Subject: Small suction base vise for our hobby range

Hello,

Our customers repair watches, solder circuit boards and build models at kitchen and office tables, where they can't drill or clamp to the edge. We want a small suction base vise for them. We expect to sell 50,000 a year, and to pay no more than €4.50 each, packed.

It will stand on glass, laminate or 100 mm ceramic tiles, whose joints leak air. It has to resist a straight upward pull of 75 N through a work session. One hand should set and release the suction, with at most 40 N. It is used indoors, and drops of light oil will fall on it.

The jaws should be at least 30 mm wide and take 20 mm work between two 1 mm card slips. A light pull of 20 N on the handle should clamp with at least 350 N. Small parts jump out of crooked jaws, so keep the faces within 1.5 degrees of parallel under load. Some users are rough: 50 N of hand force on the handle, or on the suction control, must not bend or break anything.

With the jaws shut, the assembled vise must fit a box measuring 95 mm inside each way. It may weigh 250 g at most, because many customers carry it in a tool roll.

The maker is a small-metalware factory. It will pay for dedicated tooling at this volume, but assembly is bench work with hand tools, and nobody there will file, select or adjust parts to fit.

Please send us a proposal.

Regards,
Purchasing, hobby tools

**Design reasoning**

**What the loads come to**

Two force loops matter. The first runs through work, jaws and screw. The second runs from the table through the rubber to whatever lifts it.

For the suction I count on only 35 kPa after a session's leakage. The 75 N pull then needs 2,140 mm², a circle of 26 mm radius. I seal at 31 mm radius: π × 31² × 0.035 = 106 N. The pad is 76 mm across, which leaves 12 mm all round on a 100 mm tile. Freshly set, perhaps 65 kPa on the same area gives 196 N. With about 16 N of spring, the lifting parts must carry 210 N.

**Lifting the rubber with one hand**

A knob on a thread could raise the pad's middle, but 3 mm of lift at 1.25 mm pitch takes more than two turns, with the other hand steadying the vise. A lever does it in one stroke. Its two legs stand astride a hollow post and turn on a 4 mm pin, which passes through slots in the post and through a stem fixed to the pad. The legs' toes push down on the dome, so the pin rises.

The lever must stay down by itself. On a flat deck the toes would pass under the pin only after 71 degrees (atan 6.2/2.1), with about 3 mm left under the paddle's tip. I therefore sink a crowned track under each toe. Lift peaks at 3.2 mm, then the toes drop into seats of their own 2.5 mm radius at 60 degrees and 3 mm. That is past the peak, so the pull keeps them there, and a finger has 8 mm under the tip.

The dome's rim presses the pad's outer ring onto the table. A spring round the stem flattens the pad on release.

**A screw that stays where it is**

If the screw ran in a thread in the fixed jaw, it would stand 25 mm further out with the jaws shut. That makes about 112 mm, too long for the box. Instead the screw turns in a plain bore, held between its head and a circlip, and the sliding jaw is the nut. The vise is then 86.8 mm long when shut.

The thread is M8 × 1.25. Its lead angle of about 3 degrees is well below the friction angle, so the jaw stays where it is set.

A 40 mm knob gives a 20 mm arm and, at a friction of 0.12, only about 265 N at the work. A sliding bar, 55 mm over its caps, puts the hand 30.5 mm from the axis. That gives 20 × 30.5 = 610 Nmm. Each newton of screw pull takes 0.20 + 0.12 × (4.15 + 4.9) = 1.29 mm, so the screw pulls 473 N. Guide friction takes about a seventh, and about 405 N reaches the work.

**Keeping the jaws straight**

The work sits nearly 14 mm above the screw, so clamping tips the sliding jaw back. Its lips catch under a T-rail in front and its soles bear on the bed behind. The bed runs out to 45 mm from the post's axis, so at the full 25 mm opening these contacts are still about 17 mm apart. With 0.15 mm of play the jaw tips 0.5 degrees. A slot cast along the screw would need draft, and 1 degree over its 18 mm already adds 0.3 mm a face, so one broach cuts the slot and the soles together.

Work held off centre also twists the jaw sideways. With only 6.8 mm of rail in the slot at full opening and 0.2 mm of play a side, it could turn more than 3 degrees. So the rail runs to 3.5 mm from the bed's end, which keeps 15.8 mm of it in the slot, and the play is 0.1 mm a side. Less 0.6 mm for the rail's rounded end, that allows 0.2 / 15.2, or 0.75 degrees.

A rough 50 N on the bar means 1.5 Nm, some 1,180 N in the screw and about 1,000 N on thin work. The bed then bends with 1,000 × 25.6 − 1,180 × 12, about 11.4 Nm. A plain bed of 23 × 4.2 mm would see about 170 MPa, above the alloy's yield of about 160. A keel 16 mm wide and 1.6 mm deep below it brings this to about 110 MPa.

A normal pull of 20 N loads the bed with 405 × 25.6 − 473 × 12, about 4.7 Nm. Bed and keel have a second moment of 318 mm⁴, so the 22 mm between wall and rail bend by 4,700 × 22 / (71,000 × 318) = 0.0046, or 0.3 degrees.

**Three castings, and why aluminium**

Bed, post and dome can't sensibly be one casting. The T-rail frees itself from a die that opens sideways, while the hollow dome wants one that opens up and down. So the body sits on the post: a flat shoulder carries it, and a tapered square spigot stops it turning. Eight small ribs, 0.04 mm tight a side, crush as an M5 screw draws the body down from inside. Nobody has to fit the joint.

The castings hold about 43.5 cm³. In zinc they alone would weigh about 290 g, over the whole allowance. In aluminium A380 they weigh about 117 g. Die casting suits 50,000 a year and asks for 1 degree of draft outside, rounded corners and cored heavy places.

The price rules out a separate bronze nut. At 25 mm opening 8.6 mm of thread is engaged in the jaw. Counting half the cylinder as metal, 1,180 N shears it at about 11 MPa, so the aluminium can be tapped directly.

**Steel, rubber and plastic**

- **Screw and bar:** boron steel 23MnB4, hardened and nickel-plated. At 50 N the 3.5 mm bar sees 50 × 24.75 / 4.21 = 294 MPa where it leaves the head, which soft wire wouldn't safely carry. The screw is cold-headed and its thread rolled.
- **Stem and pivot pin:** headed from C10C and zinc-plated. Heading wastes little metal, which helps the price.
- **Pad:** nitrile rubber, for the oil. It is compression-moulded over a primed 30 mm steel disc that is riveted to the stem. At 210 N the bond under the disc carries about 0.3 MPa.
- **Lever:** glass-filled nylon PA6-GF30, moulded with its legs, toes and grip ribs in one piece.
- **Caps:** LDPE, pushed onto the bar's knurled ends.
- **Washer and disc:** stamped from DC01 strip. A standard M8 washer is 16 mm across and wouldn't pass the rail, whose top lies 5.8 mm below the screw's axis.
- **Bought:** circlip DIN 471 8 × 0.8, E-clip DIN 6799 3.2 and an M5 × 12 pan-head screw with locking patch.

**Putting it together**

Set the body on the post and screw it down from below. Fit the spring and feed the pad's stem up into the post. Grease the tracks, set the lever astride the post, push the pin through and clip it. Grease the head's seat, pass the lead screw through the fixed jaw, then add washer and circlip. Grease the thread and rail, and wind the sliding jaw on from the open end. Last come the bar and its caps. Hand tools are enough.

**Check against the brief**

- **Box, 95 mm each way:** met. 86.8 × 76 × 85.3 mm with the jaws shut and the bar hanging.
- **Mass, 250 g:** estimated at 206 g, to be weighed.
- **100 mm tile:** met, with a 76 mm pad.
- **Opening, 22 mm with the slips:** met, 25 mm.
- **Jaw width, 30 mm:** met. 35.5 mm, about 34 mm of it flat.
- **350 N from 20 N:** to be tested. The sum gives about 405 N while greased, a thin margin. At a friction of 0.15 it falls to about 325 N and misses. The bar must therefore be 3 mm longer, which brings that case to about 357 N, and the 50 N sums, then a tenth higher, must be redone.
- **Parallel within 1.5 degrees:** to be tested. Play lets the jaw tip back 0.5 degrees at full opening, and the bed's bending adds 0.3. Work held off centre can also twist it 0.75 degrees sideways. Together that makes √(0.8² + 0.75²) = 1.1 degrees, which leaves 0.4 for the flexing of jaws and rail, and I haven't worked that out. Before any die is cut, a sample must keep its faces within 1.5 degrees on off-centre work.
- **75 N pull:** 106 N by area at 35 kPa. The leakage over a session is to be tested on glass, laminate and tile.
- **Lever, 40 N:** estimated at 33 N to lock and 30 N to release with greased tracks. Run dry, release would take about 43 N and miss, so the paddle must be lengthened until the dry sum also stays within 40 N. To be tested.
- **50 N on handle or lever:** to be tested. By the sums above the bar and bed sections stay below yield, but the inner corners of rail and slot may yield locally at full opening. I have no sum yet for those corners, the rail's flange or the lever. They must be worked out, and thickened where too weak, before tooling is ordered.
- **Oil:** nitrile rubber and plated steel answer it. LDPE can swell in oil, so the caps' grip is to be tested.
- **€4.50:** not costed. The tapped jaw, headed steel parts and standard clips serve it, but parts, tooling, assembly and packing still have to be priced.
- **Bench assembly without fitting:** the crush ribs and the broached slot are there for this. Whether the cast rail always leaves the 0.15 mm of play, and still slides freely with 0.1 mm at each side, is to be tested.

One more weak spot stays open. There is no opening stop, so a jaw wound well past 25 mm comes off the thread and can then slide off the rail. It goes on the same way. The bed needs a stop at its open end, fitted after the jaw, unless the buyer, who is still to be asked, wants none.

design.py (build123d, millimetres) builds the pieces and their assembly, and ends with product, the parts list, where each made piece names the folder of its shop programs. Its other words: bodies: what moves as one, the first standing still; joins: how the copies of a body hold; joints: a tree, each at 0 in the pose drawn; holds_by: the pair that keeps a setting, or hand, or load; flexible: thin and springy; stops: copies that meet at the end of a range; couples: gears, screws, belts and cables; followers: pushed along until they touch; springs: their two ends; order: each copy with the way it comes from, and how far; show: about six seconds of the product at work; set: formed after fitting; comes_out: pulls right out; flexes: a piece that bends as the hinge; yearly: how many are made in a year; spec: the ratings, loads, sizes and flows of such a product; turn: leaves its place by turning.

FILE: design.py
"""Mini bench vise on a lever suction base."""
from math import cos, radians, sin, tan

from build123d import *


DRAFT = 1  # degrees, on die-cast outsides
CORE_DRAFT = 3  # degrees, on cores
LEAN = tan(radians(DRAFT))
EDGE_R = 0.6
MARK_D, MARK_DEPTH, MARK_Y = 4, 0.2, 6.7  # ejector marks

# Suction pad, from the table
PAD_R, PAD_T = 38, 3
LIP_R, LIP_H, LIP_GAP = 37.4, 5.2, 0.2
SEAL_R, DISH = 31, 1  # shallow dish inside the sealing ring
HUB_R, HUB_H = 17, 8.5  # the hub is vulcanised to the primed disc
DISC_D, DISC_T, DISC_Z, DISC_HOLE = 30, 2, 3.5, 5.1
KEY_D, KEY_R, KEYS = 2.8, 10.5, 8  # holes that also key the rubber to the disc
STEM_D, STEM_L = 8, 24.5
TAIL_D, RIVET_D, RIVET_H = 5, 7.5, 1.3
SPRING_D, SPRING_WIRE, SPRING_COILS, SPRING_FREE = 17, 1.2, 3, 19
SEAT_R = SPRING_D / 2 + 0.3

# Base, from the table
RIM_R, RIM_Z = 35.5, 6.8
CONE_R, CONE_Z = 31, 7.4
DECK_R, DECK_Z = 15, 21
POST_R, POST_TOP = 8.7, 48.6
SCOOP_X, SCOOP_R, SCOOP_FLARE, SCOOP_DEPTH, SCOOP_BLEND = 17, 58, 6, 1.8, 2.5  # finger scoops in the cone
BASE_WALL = 2.2
CEILING_Z, SPRING_TOP, POST_BORE_R, WEB_R = 17, 18, 6.5, 5.7  # a recess under the deck centres the spring
WEB_Z, WEB_T = 38, 2.5  # the web in the post that the body is screwed to
SOCKET_W, SOCKET_R, SOCKET_LEAD = 10.1, 1.5, 0.3  # square, at its mouth
SOCKET_L = POST_TOP - WEB_Z - WEB_T
SLOT_W, SLOT_Z0, SLOT_Z1 = 4.5, 22.5, 33
GATE_W, GATE_H = 7, 2  # flat on the rim's side, inside the pad's lip, where the gate is trimmed
TRACK_X, TRACK_W, TRACK_SLOPE, TRACK_CROWN = POST_R, 4.4, 25, 8  # greased hollows under the cams, as wide as the lever's side play needs

# Body: x from the post, z from the top of the bed
BED_Z = 55
BED_X0, BED_X1, BED_W, BED_T = -33, 45, 23, 4.2
WALL_X, WALL_W, WALL_BLEND = -23, 17.5, 1.2
FACE_X, JAW_W, JAW_Z0, JAW_Z1 = -11.3, 35.5, 22, 29.3
GUSSET_W, GUSSET_Z, GUSSET_LOW, GUSSET_TOP = 26.5, 18, 22.5, 29.2  # behind both jaws
GUSSET_LAP = 1  # how far the gussets reach into the jaws
RAIL_X0, RAIL_X1, RAIL_W, RAIL_WEB, RAIL_Z0, RAIL_Z1 = -0.7, 41.5, 15.5, 10, 3.5, 6.2  # long enough to guide the open jaw
BED_MARK_X, SEAM_W, SEAM_H = -9, 0.4, 0.15  # ejector mark on the bed's edge, and the die's seam along its middle
SCREW_Z, BORE_D = 12, 8.2
BORE = Plane.YZ.offset(BED_X0) * Pos(0, SCREW_Z)
THRUST_D, THRUST_X = 12, BED_X0 + 0.2  # flat seat for the screw's head
KEEL_X0, KEEL_X1, KEEL_W, KEEL_Z = -29, 8.5, 16, -5.8  # stiffens the bed against the clamping moment
SHOULDER_D, SHOULDER_Z = 15.4, POST_TOP - BED_Z  # clamped on the post's top
SPIGOT_W, SPIGOT_L = SOCKET_W - 0.3, SOCKET_L - 0.6  # tapered like the socket, and clear of its floor
SPIGOT_Z = SHOULDER_Z - SPIGOT_L
CRUSH_R, CRUSH_Y, CRUSH_L, CRUSH = 0.6, 2.7, 6, 0.04  # ribs, tight in the socket, so that the head can't turn
FIX_D, FIX_L, FIX_CLEAR, FIX_DRILL, FIX_TAP_L, FIX_DRILL_L = 5, 12, 5.5, 4.2, 10.2, 11.5  # M5
PAN_D, PAN_H = 9.5, 3.7  # head of ISO 7045 M5
POCKET_L, POCKET_W, POCKET_H = 4.6, 11, 11.1  # cores out the wall from below

# Sliding jaw: x from its face, z from the top of the bed
JAW_T, BLOCK_L, RAMP_L = 12, 18, 10.5
BLOCK_W, FOOT_Z, STEP_H, STEP_R = 19.8, 9.3, 1.5, 2.5
RAIL_PLAY = 0.15  # the lips' whole play between bed and flange
SIDE_PLAY, ROOF_PLAY = 0.1, 0.2
LIP_CHAMFER, SLOT_R = 0.5, 0.5  # clear the rail's fillets
SOLE_STOCK, SOLE_CHAMFER = 0.7, 1.2  # the soles are broached with the slot
NUT_SINK = 8.8
RECESS_X, RECESS_Z, RECESS_W, RECESS_H, RECESS_L = 10, 20.1, 14.5, 3.4, 9.5  # cores out the block under the jaw
OPENING = 25  # rated; wound on, the jaw leaves the thread and can slide off the rail

# Lead screw, from under its head
THREAD_D, PITCH, THREAD_FROM, SCREW_L = 8, 1.25, 19.5, 68
NECK_D, HEAD_D, HEAD_L = 7.1, 11.5, 9  # the neck is the blank for a rolled and plated 6g thread
WASHER_D, WASHER_T = 11.5, 1
GROOVE_D, GROOVE_W, GROOVE_LAND = 7.6, 0.9, 0.8  # for circlip DIN 471 8 x 0.8
CLIP_T, CLIP_BACK, CLIP_OFFSET, CLIP_GAP = 0.8, 1.5, 0.3, 1
CLIP_LUG, CLIP_EYE, CLIP_SPREAD = 3.2, 1.2, 48  # the eyes lie CLIP_SPREAD degrees apart
END_PLAY = 0.3
GROOVE_AT = WALL_X - THRUST_X + WASHER_T + END_PLAY
JOURNAL_L = GROOVE_AT + GROOVE_W + GROOVE_LAND
STEP_L, TIP = 0.8, 0.9

# Handle
BAR_D, BAR_L, BAR_CHAMFER = 3.5, 50, 0.4
CAP_L, CAP_MOUTH_D, CAP_D = 12.5, 6.2, 7.2
CAP_BORE, CAP_DEPTH, KNURL_D, KNURL_L = 3.4, 10, 3.7, 8  # the caps are pressed onto knurls, drawn plain
BAR_HOLE = KNURL_D + 0.2  # passes the plated knurls
BAR_SLIDE = BAR_L - 2 * CAP_DEPTH - HEAD_D
BAR_TURN, CLIP_TURN = -3, -35  # degrees about the screw

# Cam lever, from its pin
CAM_LOW, TOE_Y, TOE_R = 4.6, -6.2, 2.5
LIFT, SWING = 3, 60  # locked, with 8 of room under the paddle's tip for a finger
TOE = Vector(TOE_Y, TOE_R - CAM_LOW)  # the toe's centre, seen along the pin
NOSE_Z, NOSE_R, NOTCH = 1.2, 1.2, (-6, 4)
LEVER_W, LEVER_GAP = 24.5, 18.2
PADDLE_SLOPE, PADDLE_L, PADDLE_R, PADDLE_T = 27, 23, 11.5, 2.5
PADDLE = Plane(Pos(0, -7, 15) * Rot(-PADDLE_SLOPE, 0, 0))  # the paddle's top, at its root
UNDERSIDE = PADDLE.offset(-PADDLE_T)
LEG_L, ARCH_R, HEEL_R, HEEL_Z = 2, 2.5, 4.5, 2
HOLLOW, PADDLE_EDGE_R = 1.6, 0.9
RIBS, RIB_FROM, RIB_PITCH, RIB_L, RIB_R, RIB_H = 4, 9, 2.5, 16, 0.7, 0.4
PIN_D, PIN_HOLE, PIN_HEAD_D, PIN_HEAD_H, PIN_LEAD = 4, 4.2, 6, 1.2, 0.5
PIN_GROOVE_D, PIN_GROOVE_W, PIN_END = 3.2, 0.65, 1.3  # for E-clip DIN 6799 3.2
E_CLIP_D, E_CLIP_T, E_CLIP_MOUTH, E_CLIP_RELIEF = 7, 0.6, 2.7, 1.8
PIN_GRIP = LEVER_W + 0.4
PIN_L = PIN_GRIP + PIN_GROOVE_W + PIN_END
PIN_Z = DECK_Z + CAM_LOW
STEM_Z = DISC_Z + DISC_T

SIDES = (1, -1)
UP = (Align.CENTER, Align.CENTER, Align.MIN)


def near(things, *points):
    """The vertex or edge that lies nearest to each point."""
    return [min(things, key=lambda t: (t.center() - Vector(p)).length) for p in points]


def outline(*corners):
    """A polygon through (u, v) or, where the corner is rounded, (u, v, radius)."""
    with BuildSketch() as shape:
        Polygon(*[c[:2] for c in corners], align=None)
        for u, v, *radius in corners:
            if radius:
                fillet(near(shape.vertices(), (u, v)), radius[0])
    return shape.sketch


def spun(*corners):
    """An outline of (r, z) corners, revolved about Z."""
    with BuildPart() as solid:
        with BuildSketch(Plane.YZ):
            add(outline(*corners))
        revolve(axis=Axis.Z)
    return solid.part


def drafted(plane, shape, length, angle=DRAFT):
    """A sketch, extruded from a plane with draft."""
    with BuildPart() as solid:
        extrude(shape, length, dir=(0, 0, 1))
        draft(solid.faces().sort_by(Axis.Z)[1:-1], Plane.XY, angle)
    return plane * solid.part


def oblong(u0, u1, v0, v1, *radius):
    return outline((u0, v0, *radius), (u1, v0, *radius), (u1, v1, *radius), (u0, v1, *radius))


def symmetric(*half):
    """An outline from the corners of its right half, listed upward."""
    return outline(*half, *[(-u, *rest) for u, *rest in reversed(half)])


def cored(plane, width, height, radius, depth):
    """A die-cast pocket, or the plug that fits it: tapered from its mouth, with rounded corners and floor."""
    with BuildPart() as pocket:
        add(drafted(Plane.XY, oblong(-width / 2, width / 2, -height / 2, height / 2, radius), depth, CORE_DRAFT))
        fillet(pocket.edges().group_by(Axis.Z)[-1], EDGE_R)
    return plane * pocket.part


def wall_pocket():
    return cored(Pos((BED_X0 + WALL_X) / 2, 0, KEEL_Z), POCKET_L, POCKET_W, 2, POCKET_H)


def make_body(machined=True):
    def leaning(x, z, width, dx, dz):
        return [(x + dx * y * LEAN, y, z + dz * y * LEAN) for y in (0, width / 2)]

    with BuildPart() as body:
        # One half, drafted from the middle plane
        add(drafted(Plane.ZX, oblong(-BED_T, 0, BED_X0, BED_X1 + 1), BED_W / 2))
        with BuildSketch():  # the bed's round end
            with Locations((BED_X1 - BED_W / 2, 0)):
                Rectangle(BED_W, BED_W, align=Align.MIN)
                Circle(BED_W / 2, mode=Mode.SUBTRACT)
        extrude(amount=BED_W, both=True, mode=Mode.SUBTRACT)
        add(drafted(Plane.ZX, oblong(-1, RAIL_Z1, RAIL_X0, RAIL_X1), RAIL_WEB / 2))  # rail's web
        add(drafted(Plane.ZX, oblong(RAIL_Z0, RAIL_Z1, RAIL_X0, RAIL_X1), RAIL_W / 2))  # rail's flange
        add(drafted(Plane.ZX, oblong(-1, JAW_Z0, BED_X0, WALL_X), WALL_W / 2))  # wall
        add(drafted(Plane.ZX, oblong(KEEL_Z, -1, KEEL_X0, KEEL_X1), KEEL_W / 2))  # keel
        ConvexPolyhedron(  # gusset between wall and jaw
            leaning(BED_X0, JAW_Z0, WALL_W, 1, -1)
            + leaning(WALL_X, GUSSET_Z, WALL_W, -1, 0)
            + leaning(WALL_X + GUSSET_LAP, GUSSET_TOP, GUSSET_W, 1, -1)
            + leaning(WALL_X + GUSSET_LAP, GUSSET_LOW, GUSSET_W, -1, 0)
        )
        foot = ((BED_X0 + WALL_X) / 2, WALL_W / 2, 0), (WALL_X, WALL_W / 4, 0)
        blend = near(body.edges(), *foot)
        fillet([e for e in body.edges() if e.center().Y > 0.1 and e not in blend], EDGE_R)
        fillet(near(body.edges(), *foot), WALL_BLEND)
        with BuildPart() as jaw:
            add(drafted(Plane.ZX, oblong(JAW_Z0, JAW_Z1, WALL_X, 0), JAW_W / 2))
            split(bisect_by=Plane.YZ.offset(FACE_X), keep=Keep.BOTTOM)  # the gripping face has no draft
            fillet([e for e in jaw.edges() if e.center().Y > 0.1], EDGE_R)
        add(drafted(Plane.ZX, oblong(-1, SEAM_H, WALL_X - 1, RAIL_X0 + 1), SEAM_W / 2, CORE_DRAFT))  # seam
        mirror(about=Plane.XZ)
        with Locations((0, 0, SHOULDER_Z)):  # shoulder
            Cylinder(SHOULDER_D / 2, BED_T, align=UP)
        add(cored(Plane.YX.offset(-SHOULDER_Z), SPIGOT_W, SPIGOT_W, SOCKET_R, SPIGOT_L))  # spigot
        fillet(near(body.edges(), (0, SPIGOT_W / 2, SHOULDER_Z)), SOCKET_LEAD)
        with PolarLocations(SOCKET_W / 2 + CRUSH - CRUSH_R, 4):  # crush ribs
            with Locations(*[(0, s * CRUSH_Y, SHOULDER_Z) for s in SIDES]):
                Cylinder(CRUSH_R, 2 * CRUSH_L, rotation=(0, CORE_DRAFT, 0))
        add(wall_pocket(), mode=Mode.SUBTRACT)
        with Locations(Plane.XZ.offset(JAW_W / 2) * Pos((WALL_X + FACE_X) / 2, (JAW_Z0 + JAW_Z1) / 2)):
            Hole(MARK_D / 2, MARK_DEPTH)
        with Locations(Plane.XZ.offset(BED_W / 2) * Pos(BED_MARK_X, -BED_T / 2)):
            Hole(BED_T / 2 - EDGE_R, MARK_DEPTH)
        with Locations(BORE):
            Hole(THRUST_D / 2, THRUST_X - BED_X0)
        if machined:
            with Locations(BORE):
                Hole(BORE_D / 2, WALL_X - BED_X0 + 1)
            with Locations((0, 0, SPIGOT_Z)):  # M5 tapped hole
                Hole(FIX_D / 2, FIX_TAP_L)
                Hole(FIX_DRILL / 2, FIX_DRILL_L)
    return body.part


def t_slot():
    """Corners of the right half of the sliding jaw's slot. Soles and lips follow the draft of bed and flange, and keep the jaw from tipping."""
    def sole(y):
        return (y, RAIL_PLAY / 2 - y * LEAN)

    def lip(y, *radius):
        return (y, RAIL_Z0 - RAIL_PLAY / 2 + y * LEAN, *radius)

    web, flange, side, c = RAIL_WEB / 2 + SIDE_PLAY, RAIL_W / 2 + SIDE_PLAY, BED_W / 2 + 1, LIP_CHAMFER
    return [
        (side, -3), sole(side), sole(web + c), (web, c), (web, RAIL_Z0 - c), lip(web + c),
        lip(flange, SLOT_R), (flange, RAIL_Z1 + ROOF_PLAY, SLOT_R),
    ]


def jaw_recess():
    return cored(Plane.YZ.offset(RECESS_X) * Pos(0, RECESS_Z), RECESS_W, RECESS_H, 1.5, RECESS_L)


def make_sliding_jaw(machined=True):
    back = Plane.YZ.offset(JAW_T)
    fall = RAMP_L * LEAN
    gusset = [
        (JAW_T, BLOCK_W / 2, GUSSET_Z),
        (JAW_T - GUSSET_LAP, GUSSET_W / 2, GUSSET_LOW),
        (JAW_T - GUSSET_LAP, GUSSET_W / 2, GUSSET_TOP),
        (JAW_T + RAMP_L, BLOCK_W / 2 - fall, JAW_Z0 - fall),
    ]
    with BuildPart() as jaw:
        block = symmetric(
            (BED_W / 2 - SOLE_CHAMFER, -SOLE_STOCK), (BED_W / 2, SOLE_CHAMFER - SOLE_STOCK), (BED_W / 2, FOOT_Z),
            (BLOCK_W / 2, FOOT_Z + STEP_H, STEP_R), (BLOCK_W / 2, JAW_Z0),
        )
        add(drafted(back, block, BLOCK_L))
        ConvexPolyhedron([(x, s * y, z) for x, y, z in gusset for s in SIDES])
        blend = [e for e in jaw.faces().filter_by(GeomType.CONE).edges() if e.length > BLOCK_L / 2]
        fillet([e for e in jaw.edges() if e not in blend], EDGE_R)
        with BuildPart() as grip:
            add(drafted(Plane.ZY.offset(-JAW_T), oblong(JAW_Z0, JAW_Z1, -JAW_W / 2, JAW_W / 2), JAW_T))
            fillet(grip.edges(), EDGE_R)
        add(jaw_recess(), mode=Mode.SUBTRACT)
        with Locations(*[back.offset(BLOCK_L) * Pos(s * MARK_Y, SCREW_Z) for s in SIDES]):
            Hole(MARK_D / 2, MARK_DEPTH)
        if machined:
            with BuildSketch(back):
                add(symmetric(*t_slot()))
            extrude(amount=BLOCK_L, mode=Mode.SUBTRACT)
            with Locations(back.offset(BLOCK_L) * Pos(0, SCREW_Z)):
                CounterSinkHole(THREAD_D / 2, NUT_SINK / 2, BLOCK_L, 90)  # M8 tapped hole
    return jaw.part


def cam_track():
    """A crowned ramp that takes a toe past centre, down into a seat of its own radius, which stops the lever."""
    toe = TOE.rotate(Axis.Z, SWING) + (0, PIN_Z + LIFT)
    corner, top = [toe + Vector(TOE_R, s * TOE_R).rotate(Axis.Z, -TRACK_SLOPE) for s in (-1, 1)]
    knee = corner.X - (DECK_Z - corner.Y) / tan(radians(TRACK_SLOPE))
    return outline((-DECK_R, DECK_Z), (knee, DECK_Z, TRACK_CROWN), (corner.X, corner.Y, TOE_R), (top.X, top.Y), (-DECK_R, top.Y))


def make_base():
    skirt_r, under_z = RIM_R - BASE_WALL, RIM_Z - BASE_WALL
    with BuildPart() as base:
        add(spun(
            (RIM_R, PAD_T), (RIM_R - 0.1, RIM_Z, 1.2), (CONE_R, CONE_Z, 2), (DECK_R, DECK_Z, 2.5),
            (POST_R, DECK_Z, 0.5), (POST_R - (POST_TOP - DECK_Z) * LEAN, POST_TOP, 0.8), (0, POST_TOP),
            (0, WEB_Z), (WEB_R, WEB_Z, 0.8), (POST_BORE_R, SPRING_TOP), (SEAT_R, SPRING_TOP), (SEAT_R + 0.2, CEILING_Z, 0.5),
            (DECK_R, CEILING_Z, 2), (CONE_R, under_z, 2), (skirt_r - 0.2, under_z, 0.8), (skirt_r, PAD_T, 0.5),
        ))
        with BuildPart(mode=Mode.SUBTRACT) as scoops:  # a flatter cone, inside two arches
            with Locations(*[(s * (SCOOP_X + SCOOP_R), 0, CONE_Z) for s in SIDES]):
                Cone(SCOOP_R - SCOOP_FLARE, SCOOP_R, DECK_Z - CONE_Z, align=UP)
            add(spun((DECK_R, DECK_Z - SCOOP_DEPTH), (CONE_R, CONE_Z + 0.15), (CONE_R, DECK_Z), (DECK_R, DECK_Z)), mode=Mode.INTERSECT)
            fillet(near(scoops.edges(), *[(s * SCOOP_X, 0, (CONE_Z + DECK_Z) / 2) for s in SIDES]), SCOOP_BLEND)
        with Locations((-RIM_R, 0, PAD_T)):  # gate flat
            Box(BASE_WALL / 2, GATE_W, GATE_H, align=(Align.MIN, Align.CENTER, Align.MIN))
        for s in SIDES:
            extrude(Plane.YZ.offset(s * TRACK_X) * cam_track(), s * TRACK_W, mode=Mode.SUBTRACT)
        add(cored(Plane.YX.offset(-POST_TOP), SOCKET_W, SOCKET_W, SOCKET_R, SOCKET_L), mode=Mode.SUBTRACT)
        chamfer(base.faces().sort_by(Axis.Z)[-1].inner_wires().edges(), SOCKET_LEAD)
        slot = drafted(Plane.YZ.offset(-POST_R), oblong(-SLOT_W / 2, SLOT_W / 2, SLOT_Z0, SLOT_Z1, 0.8), POST_R / 2, CORE_DRAFT)
        with PolarLocations(0, 2):
            add(slot, mode=Mode.SUBTRACT)
        Hole(FIX_CLEAR / 2)
    return base.part


def make_pull_disc():
    with BuildPart() as disc:
        Cylinder(DISC_D / 2, DISC_T, align=UP)
        Hole(DISC_HOLE / 2)
        with PolarLocations(KEY_R, KEYS):
            Hole(KEY_D / 2)
    return disc.part


def make_pull_stem():
    r, tail = STEM_D / 2, TAIL_D / 2
    with BuildPart() as stem:
        add(spun(
            (0, -DISC_T - RIVET_H), (RIVET_D / 2, -DISC_T - RIVET_H, 0.8), (RIVET_D / 2, -DISC_T), (tail, -DISC_T),
            (tail, 0), (r, 0, 0.3), (r, STEM_L, 0.5), (0, STEM_L),
        ))
        with Locations(Plane.YZ * Pos(0, PIN_Z - STEM_Z)):
            Hole(PIN_HOLE / 2)
    return stem.part


def pad_outside():
    lip = RIM_R + LIP_GAP
    return spun(
        (0, DISH), (HUB_R, DISH), (SEAL_R, 0), (PAD_R, 0), (LIP_R, LIP_H, 0.6), (lip, LIP_H, 0.6), (lip, PAD_T), (SEAL_R, PAD_T),
        (HUB_R + 2, PAD_T + DISH, 2), (HUB_R, HUB_H, 1), (SEAT_R + 0.2, HUB_H, 0.5), (SEAT_R, STEM_Z), (0, STEM_Z),
    )


def make_suction_pad():
    with BuildPart() as pad:
        add(pad_outside())
        with Locations((0, 0, DISC_Z)):  # room for the insert
            add(make_pull_disc(), mode=Mode.SUBTRACT)
            Cylinder(STEM_D / 2, DISC_T, align=UP, mode=Mode.SUBTRACT)
        add(Pos(0, 0, STEM_Z) * make_pull_stem(), mode=Mode.SUBTRACT)
    return pad.part


def make_return_spring():
    with BuildPart() as spring:
        Cylinder(SPRING_D / 2, SPRING_TOP - STEM_Z, align=UP)
        Hole(SPRING_D / 2 - SPRING_WIRE)
    return spring.part


def lever_arch():
    """The room between the lever's legs."""
    with BuildPart() as arch:
        with BuildSketch(UNDERSIDE * Rot(90, 0, 0)):
            add(symmetric((LEVER_GAP / 2 + PADDLE_L * LEAN, -PADDLE_L), (LEVER_GAP / 2, 0, ARCH_R)))
        extrude(amount=PADDLE_L, both=True)
        with Locations(UNDERSIDE * Pos(0, POST_R - HOLLOW)):  # hollow for the post, which stops the raised lever
            Cone(POST_R + 0.1, POST_R - 0.1, 3 * PADDLE_T)
    return arch.part

def make_cam_lever():
    def on_high_flat(z, radius):  # locked, this flat lies on the track's ramp
        angle = radians(SWING + TRACK_SLOPE)
        return (TOE_Y - (TOE_R + (z - TOE.Y) * cos(angle)) / sin(angle), z, radius)

    def on_paddle(along, under, *radius):
        point = PADDLE.from_local_coords((0, -along, -under))
        return (point.Y, point.Z, *radius)

    with BuildPart() as lever:
        with BuildSketch(Plane.YZ):  # side view: heel, paddle, notch, high flat, toe
            add(outline(
                (CAM_LOW, -CAM_LOW, HEEL_R), (CAM_LOW, HEEL_Z, HEEL_R),
                on_paddle(0, 0, 3), on_paddle(PADDLE_L + 1, 0), on_paddle(PADDLE_L + 1, PADDLE_T), on_paddle(LEG_L, PADDLE_T, 1.2),
                (*NOTCH, 0.8), on_high_flat(NOSE_Z, NOSE_R), on_high_flat(-CAM_LOW, TOE_R),
            ))
        extrude(amount=LEVER_W / 2, both=True)
        plan = symmetric((LEVER_W / 2, -PADDLE_L, PADDLE_R), (LEVER_W / 2, PADDLE_L))
        with BuildPart(mode=Mode.INTERSECT):  # top view, drafted above the paddle's underside
            add(drafted(UNDERSIDE, plan, PADDLE_T, CORE_DRAFT))
            fillet(near(edges(), PADDLE.from_local_coords((0, -PADDLE_L, 0))), PADDLE_EDGE_R)
            extrude(UNDERSIDE * plan, PADDLE_L, dir=-PADDLE.z_dir)
        add(lever_arch(), mode=Mode.SUBTRACT)
        with Locations(*[PADDLE * Pos(0, -RIB_FROM - k * RIB_PITCH, RIB_H - RIB_R) for k in range(RIBS)]):
            Cylinder(RIB_R, RIB_L, rotation=(0, 90, 0))  # grip ribs
        with Locations(Plane.YZ):
            Hole(PIN_HOLE / 2)
    return lever.part

def make_pivot_pin():
    r, groove = PIN_D / 2, PIN_GROOVE_D / 2
    return spun(
        (0, -PIN_HEAD_H), (PIN_HEAD_D / 2, -PIN_HEAD_H, 0.7), (PIN_HEAD_D / 2, 0), (r, 0),
        (r, PIN_GRIP), (groove, PIN_GRIP), (groove, PIN_GRIP + PIN_GROOVE_W), (r, PIN_GRIP + PIN_GROOVE_W),
        (r, PIN_L - PIN_LEAD), (r - PIN_LEAD, PIN_L), (0, PIN_L),
    )


def make_e_clip():
    with BuildPart() as clip:
        with BuildSketch():
            Circle(E_CLIP_D / 2)
            Circle(PIN_GROOVE_D / 2, mode=Mode.SUBTRACT)
            with PolarLocations(PIN_GROOVE_D / 2, 2, 120, 240):
                Circle(E_CLIP_RELIEF / 2, mode=Mode.SUBTRACT)
            Rectangle(E_CLIP_D, E_CLIP_MOUTH, align=(Align.MIN, Align.CENTER), mode=Mode.SUBTRACT)
        extrude(amount=E_CLIP_T)
    return clip.part


def make_lead_screw():
    r, neck, head = THREAD_D / 2, NECK_D / 2, HEAD_D / 2
    with BuildPart() as screw:
        add(spun(
            (0, -HEAD_L), (head, -HEAD_L, 0.5), (head, 0, 0.3), (r, 0, 0.2), (r, JOURNAL_L), (neck, JOURNAL_L + STEP_L),
            (neck, THREAD_FROM), (r, THREAD_FROM), (r, SCREW_L - TIP), (r - TIP, SCREW_L), (0, SCREW_L),
        ))
        with BuildSketch(Plane.XY.offset(GROOVE_AT)):
            Circle(head)
            Circle(GROOVE_D / 2, mode=Mode.SUBTRACT)
        extrude(amount=GROOVE_W, mode=Mode.SUBTRACT)
        with Locations(Plane.YZ * Pos(0, -HEAD_L / 2)):
            Hole(BAR_HOLE / 2)
    return screw.part


def make_washer():
    with BuildPart() as washer:
        Cylinder(WASHER_D / 2, WASHER_T, align=UP)
        Hole(BORE_D / 2)
    return washer.part


def make_circlip():
    with BuildPart() as clip:
        with BuildSketch():
            with Locations((-CLIP_OFFSET, 0)):
                Circle(GROOVE_D / 2 + CLIP_BACK - CLIP_OFFSET)
            with PolarLocations((GROOVE_D + CLIP_LUG) / 2, 2, -CLIP_SPREAD / 2, 2 * CLIP_SPREAD):
                with Locations((-CLIP_LUG / 4, 0)):
                    SlotOverall(1.5 * CLIP_LUG, CLIP_LUG)
                Circle(CLIP_EYE / 2, mode=Mode.SUBTRACT)
            Circle(GROOVE_D / 2, mode=Mode.SUBTRACT)
            Rectangle(GROOVE_D, CLIP_GAP, align=(Align.MIN, Align.CENTER), mode=Mode.SUBTRACT)
        extrude(amount=CLIP_T)
    return clip.part


def make_handle_bar():
    with BuildPart() as bar:
        Cylinder(BAR_D / 2, BAR_L)
        chamfer(bar.edges().filter_by(GeomType.CIRCLE), BAR_CHAMFER)
    return bar.part


def make_handle_cap():
    with BuildPart() as cap:
        Cone(CAP_MOUTH_D / 2, CAP_D / 2, CAP_L - CAP_D / 2, align=UP)
        fillet(cap.edges().sort_by(Axis.Z)[0], 0.4)
        with Locations((0, 0, CAP_L - CAP_D / 2)):
            Sphere(CAP_D / 2, arc_size1=0, align=UP)
        Hole(CAP_BORE / 2, CAP_DEPTH)
    return cap.part


def make_fixing_screw():
    with BuildPart() as screw:
        add(spun((0, -FIX_L), (FIX_D / 2, -FIX_L, 0.5), (FIX_D / 2, 0), (PAN_D / 2, 0), (PAN_D / 2, PAN_H, 2), (0, PAN_H)))
        with BuildSketch(Plane.XY.offset(PAN_H)):  # cross recess
            Rectangle(4.5, 1)
            Rectangle(1, 4.5)
        extrude(amount=-2.5, mode=Mode.SUBTRACT)
    return screw.part


AXIS_Z = BED_Z + SCREW_Z
RUN_OFF = THRUST_X + SCREW_L - TIP - FACE_X - JAW_T  # opening at which the jaw leaves the thread
CREST = LIFT + 0.2  # lift as the toes pass over the tracks' crowns
BAR_X = THRUST_X - HEAD_L / 2
BAR_WAY = Vector(0, -sin(radians(BAR_TURN)), cos(radians(BAR_TURN)))

if __name__ == "__main__":
    spindle = Pos(THRUST_X, 0, AXIS_Z)
    handle = Pos(BAR_X, 0, AXIS_Z) * Rot(BAR_TURN, 0, 0) * Pos(0, 0, -BAR_SLIDE / 2)
    cap = make_handle_cap()
    assembly = Compound(children=[
        Location() * make_base(),  # Base-1
        Location() * make_suction_pad(),  # Suction pad-1
        Pos(0, 0, DISC_Z) * make_pull_disc(),  # Pull disc-1
        Pos(0, 0, STEM_Z) * make_pull_stem(),  # Pull stem-1
        Pos(0, 0, STEM_Z) * make_return_spring(),  # Return spring-1
        Pos(0, 0, PIN_Z) * make_cam_lever(),  # Cam lever-1
        Pos(-PIN_GRIP / 2, 0, PIN_Z) * Rot(0, 90, 0) * make_pivot_pin(),  # Pivot pin-1
        Pos(PIN_GRIP / 2, 0, PIN_Z) * Rot(90, 90, 0) * make_e_clip(),  # E-clip-1
        Pos(0, 0, BED_Z) * make_body(),  # Body-1
        Pos(0, 0, WEB_Z) * Rot(180, 0, 0) * make_fixing_screw(),  # Fixing screw-1
        Pos(FACE_X, 0, BED_Z) * make_sliding_jaw(),  # Sliding jaw-1
        spindle * Rot(BAR_TURN, 90, 0) * make_lead_screw(),  # Lead screw-1
        spindle * Rot(0, 90, 0) * Pos(0, 0, WALL_X - THRUST_X) * make_washer(),  # Washer-1
        spindle * Rot(CLIP_TURN, 90, 0) * Pos(0, 0, GROOVE_AT) * make_circlip(),  # Circlip-1
        handle * make_handle_bar(),  # Handle bar-1
        *[handle * Rot(a, 0, 0) * Pos(0, 0, BAR_L / 2 - CAP_DEPTH) * cap for a in (0, 180)],  # Handle cap
    ])

product = {
    "name": "Mini bench vise with lever suction base",
    "yearly": 50000,
    "pieces": {
        "Base": {"folder": "base", "material": "aluminium A380", "finish": "aluminium"},
        "Body": {"folder": "body", "material": "aluminium A380", "finish": "aluminium",
                 "threads": [{"male": False, "d": FIX_D, "pitch": 0.8, "from": [0, 0, SPIGOT_Z], "to": [0, 0, SPIGOT_Z + FIX_TAP_L]}]},
        "Sliding jaw": {"folder": "sliding_jaw", "material": "aluminium A380", "finish": "aluminium",
                        "threads": [{"male": False, "d": THREAD_D, "pitch": PITCH, "from": [JAW_T, 0, SCREW_Z], "to": [JAW_T + BLOCK_L, 0, SCREW_Z]}]},
        "Lead screw": {"folder": "lead_screw", "material": "bolt steel 23MnB4", "finish": "#dcc8a8 nickel",
                       "threads": [{"male": True, "d": THREAD_D, "pitch": PITCH, "from": [0, 0, THREAD_FROM], "to": [0, 0, SCREW_L - TIP]}]},
        "Washer": {"folder": "washer", "material": "steel DC01", "finish": "zinc steel"},
        "Circlip": {"bought": "circlip DIN 471 8 x 0.8", "material": "spring steel", "finish": "blackened steel", "grams": 0.2, "flexible": True},
        "Handle bar": {"folder": "handle_bar", "material": "bolt steel 23MnB4", "finish": "#dcc8a8 nickel"},
        "Handle cap": {"folder": "handle_cap", "material": "LDPE", "finish": "#f51d12 plastic"},
        "Suction pad": {"folder": "suction_pad", "material": "rubber NBR", "finish": "black rubber"},
        "Pull disc": {"folder": "pull_disc", "material": "steel DC01", "finish": "dark grey paint"},  # rubber-to-metal bonding primer
        "Pull stem": {"folder": "pull_stem", "material": "cold-heading steel C10C", "finish": "zinc steel", "set": True},
        "Return spring": {"folder": "return_spring", "material": "spring steel", "finish": "zinc steel"},
        "Cam lever": {"folder": "cam_lever", "material": "PA6-GF30", "finish": "black plastic"},
        "Pivot pin": {"folder": "pivot_pin", "material": "cold-heading steel C10C", "finish": "zinc steel"},
        "E-clip": {"bought": f"DIN6799 {PIN_GROOVE_D}", "finish": "zinc steel", "flexible": True},
        "Fixing screw": {"bought": f"ISO7045 M{FIX_D}x{FIX_L} with thread-locking patch"},
    },
    "bodies": {
        "frame": ["Base-1", "Body-1", "Fixing screw-1", "Suction pad-1"],  # the pad's middle rises with the stem
        "screw": ["Lead screw-1", "Circlip-1", "Washer-1"],  # the washer is captive but free to turn
        "handle": ["Handle bar-1", "Handle cap-1", "Handle cap-2"],
        "jaw": ["Sliding jaw-1"],
        "stem": ["Pull stem-1", "Pull disc-1", "Pivot pin-1", "E-clip-1"],  # the pin floats, kept in by its head and its clip
        "lever": ["Cam lever-1"],
    },
    "joins": [
        ["Handle cap-1", "Handle bar-1", "press"],
        ["Handle cap-2", "Handle bar-1", "press"],
        ["Base-1", "Suction pad-1", "rests"],  # the rim stands inside the lip, and the stem keeps the two together
        ["Pull stem-1", "Pull disc-1", "stake"],
        ["Suction pad-1", "Pull disc-1", "overmould"],
    ],
    "joints": [
        {"name": "screw", "type": "hinge", "on": "frame", "moves": "screw", "at": [THRUST_X, 0, AXIS_Z], "axis": [-1, 0, 0],
         "range": [0, 360 * RUN_OFF / PITCH]},
        {"name": "jaw", "type": "slide", "on": "frame", "moves": "jaw", "at": [RAIL_X1 / 2, 0, BED_Z + RAIL_Z0], "axis": [1, 0, 0],
         "range": [0, RUN_OFF], "comes_out": True},
        {"name": "bar", "type": "slide", "on": "screw", "moves": "handle", "at": [BAR_X, 0, AXIS_Z],
         "axis": [*BAR_WAY], "range": [0, BAR_SLIDE], "holds_by": "hand"},
        {"name": "lift", "type": "slide", "on": "frame", "moves": "stem", "at": [0, 0, DISC_Z], "axis": [0, 0, 1],
         "range": [0, CREST], "flexes": "Suction pad-1"},
        {"name": "lever", "type": "hinge", "on": "stem", "moves": "lever", "at": [0, 0, PIN_Z], "axis": [1, 0, 0],
         "range": [0, SWING], "holds_by": ["Cam lever-1", "Base-1"]},
    ],
    "couples": [{"follows": "jaw", "drive": "screw", "ratio": PITCH / 360, "between": ["Sliding jaw-1", "Lead screw-1"]}],
    "followers": [{"joint": "lift", "between": ["Cam lever-1", "Base-1"], "toward": -1}],
    "springs": [{"copy": "Return spring-1", "from": ["stem", [0, 0, STEM_Z]], "to": ["frame", [0, 0, SPRING_TOP]]}],
    "stops": [
        {"joint": "jaw", "at": 0, "between": ["Sliding jaw-1", "Body-1"]},
        {"joint": "lever", "at": 0, "between": ["Cam lever-1", "Base-1"]},
        {"joint": "lever", "at": SWING, "between": ["Cam lever-1", "Base-1"]},
        {"joint": "bar", "at": 0, "between": ["Handle cap-1", "Lead screw-1"]},
        {"joint": "bar", "at": BAR_SLIDE, "between": ["Handle cap-2", "Lead screw-1"]},
    ],
    "order": [
        {"put": ["Base-1"]},
        {"put": ["Body-1"], "from": [0, 0, 1], "travel": 15},
        {"put": ["Fixing screw-1"], "from": [0, 0, -1], "travel": 55},
        {"put": ["Return spring-1"], "from": [0, 0, -1], "travel": 25},
        {"group": "sucker", "steps": [
            {"put": ["Pull disc-1"]},
            {"put": ["Pull stem-1"], "from": [0, 0, 1], "travel": 10},
            {"put": ["Suction pad-1"], "from": [0, 0, -1], "travel": 10},  # moulded round the disc, not pushed on
        ]},
        {"put": ["@sucker"], "from": [0, 0, -1], "travel": 35},
        {"put": ["Cam lever-1"], "from": [0, -1, 0], "travel": 45},
        {"put": ["Pivot pin-1"], "from": [-1, 0, 0], "travel": 55},
        {"put": ["E-clip-1"], "from": [0, -1, 0], "travel": 10},
        {"put": ["Lead screw-1"], "from": [-1, 0, 0], "travel": 75},
        {"put": ["Washer-1"], "from": [1, 0, 0], "travel": 70},
        {"put": ["Circlip-1"], "from": [1, 0, 0], "travel": 70,  # spread with pliers; passes the rail with its eyes up
         "turn": {"at": [THRUST_X, 0, AXIS_Z], "axis": [1, 0, 0], "angle": -180 - CLIP_TURN}},
        {"put": ["Sliding jaw-1"], "from": [1, 0, 0], "travel": 60},
        {"put": ["Handle bar-1"], "from": [*BAR_WAY], "travel": 55},
        {"put": ["Handle cap-1"], "from": [*BAR_WAY], "travel": 15},
        {"put": ["Handle cap-2"], "from": [*-BAR_WAY], "travel": 15},
    ],
    "spec": {
        "size": [87, 76, 85],
        "work": [
            {"drive": "screw", "by": "hand", "out": "jaw", "travel": OPENING, "newtons": 350},
            {"drive": "lever", "by": "hand", "out": "lift", "travel": LIFT, "newtons": 210},  # vacuum, spring and rubber
        ],
        "loads": [{"joint": "screw", "newton_metres": 1.5}, {"joint": "lever", "newtons": 50}],  # 50 N on the bar's cap and on the paddle
    },
    "show": [
        {"move": {"lever": SWING}, "seconds": 1},
        {"move": {"screw": 3600}, "seconds": 2.5},
        {"move": {"screw": 0}, "seconds": 2.5},
        {"move": {"lever": 0}, "seconds": 0.7},
    ],
}
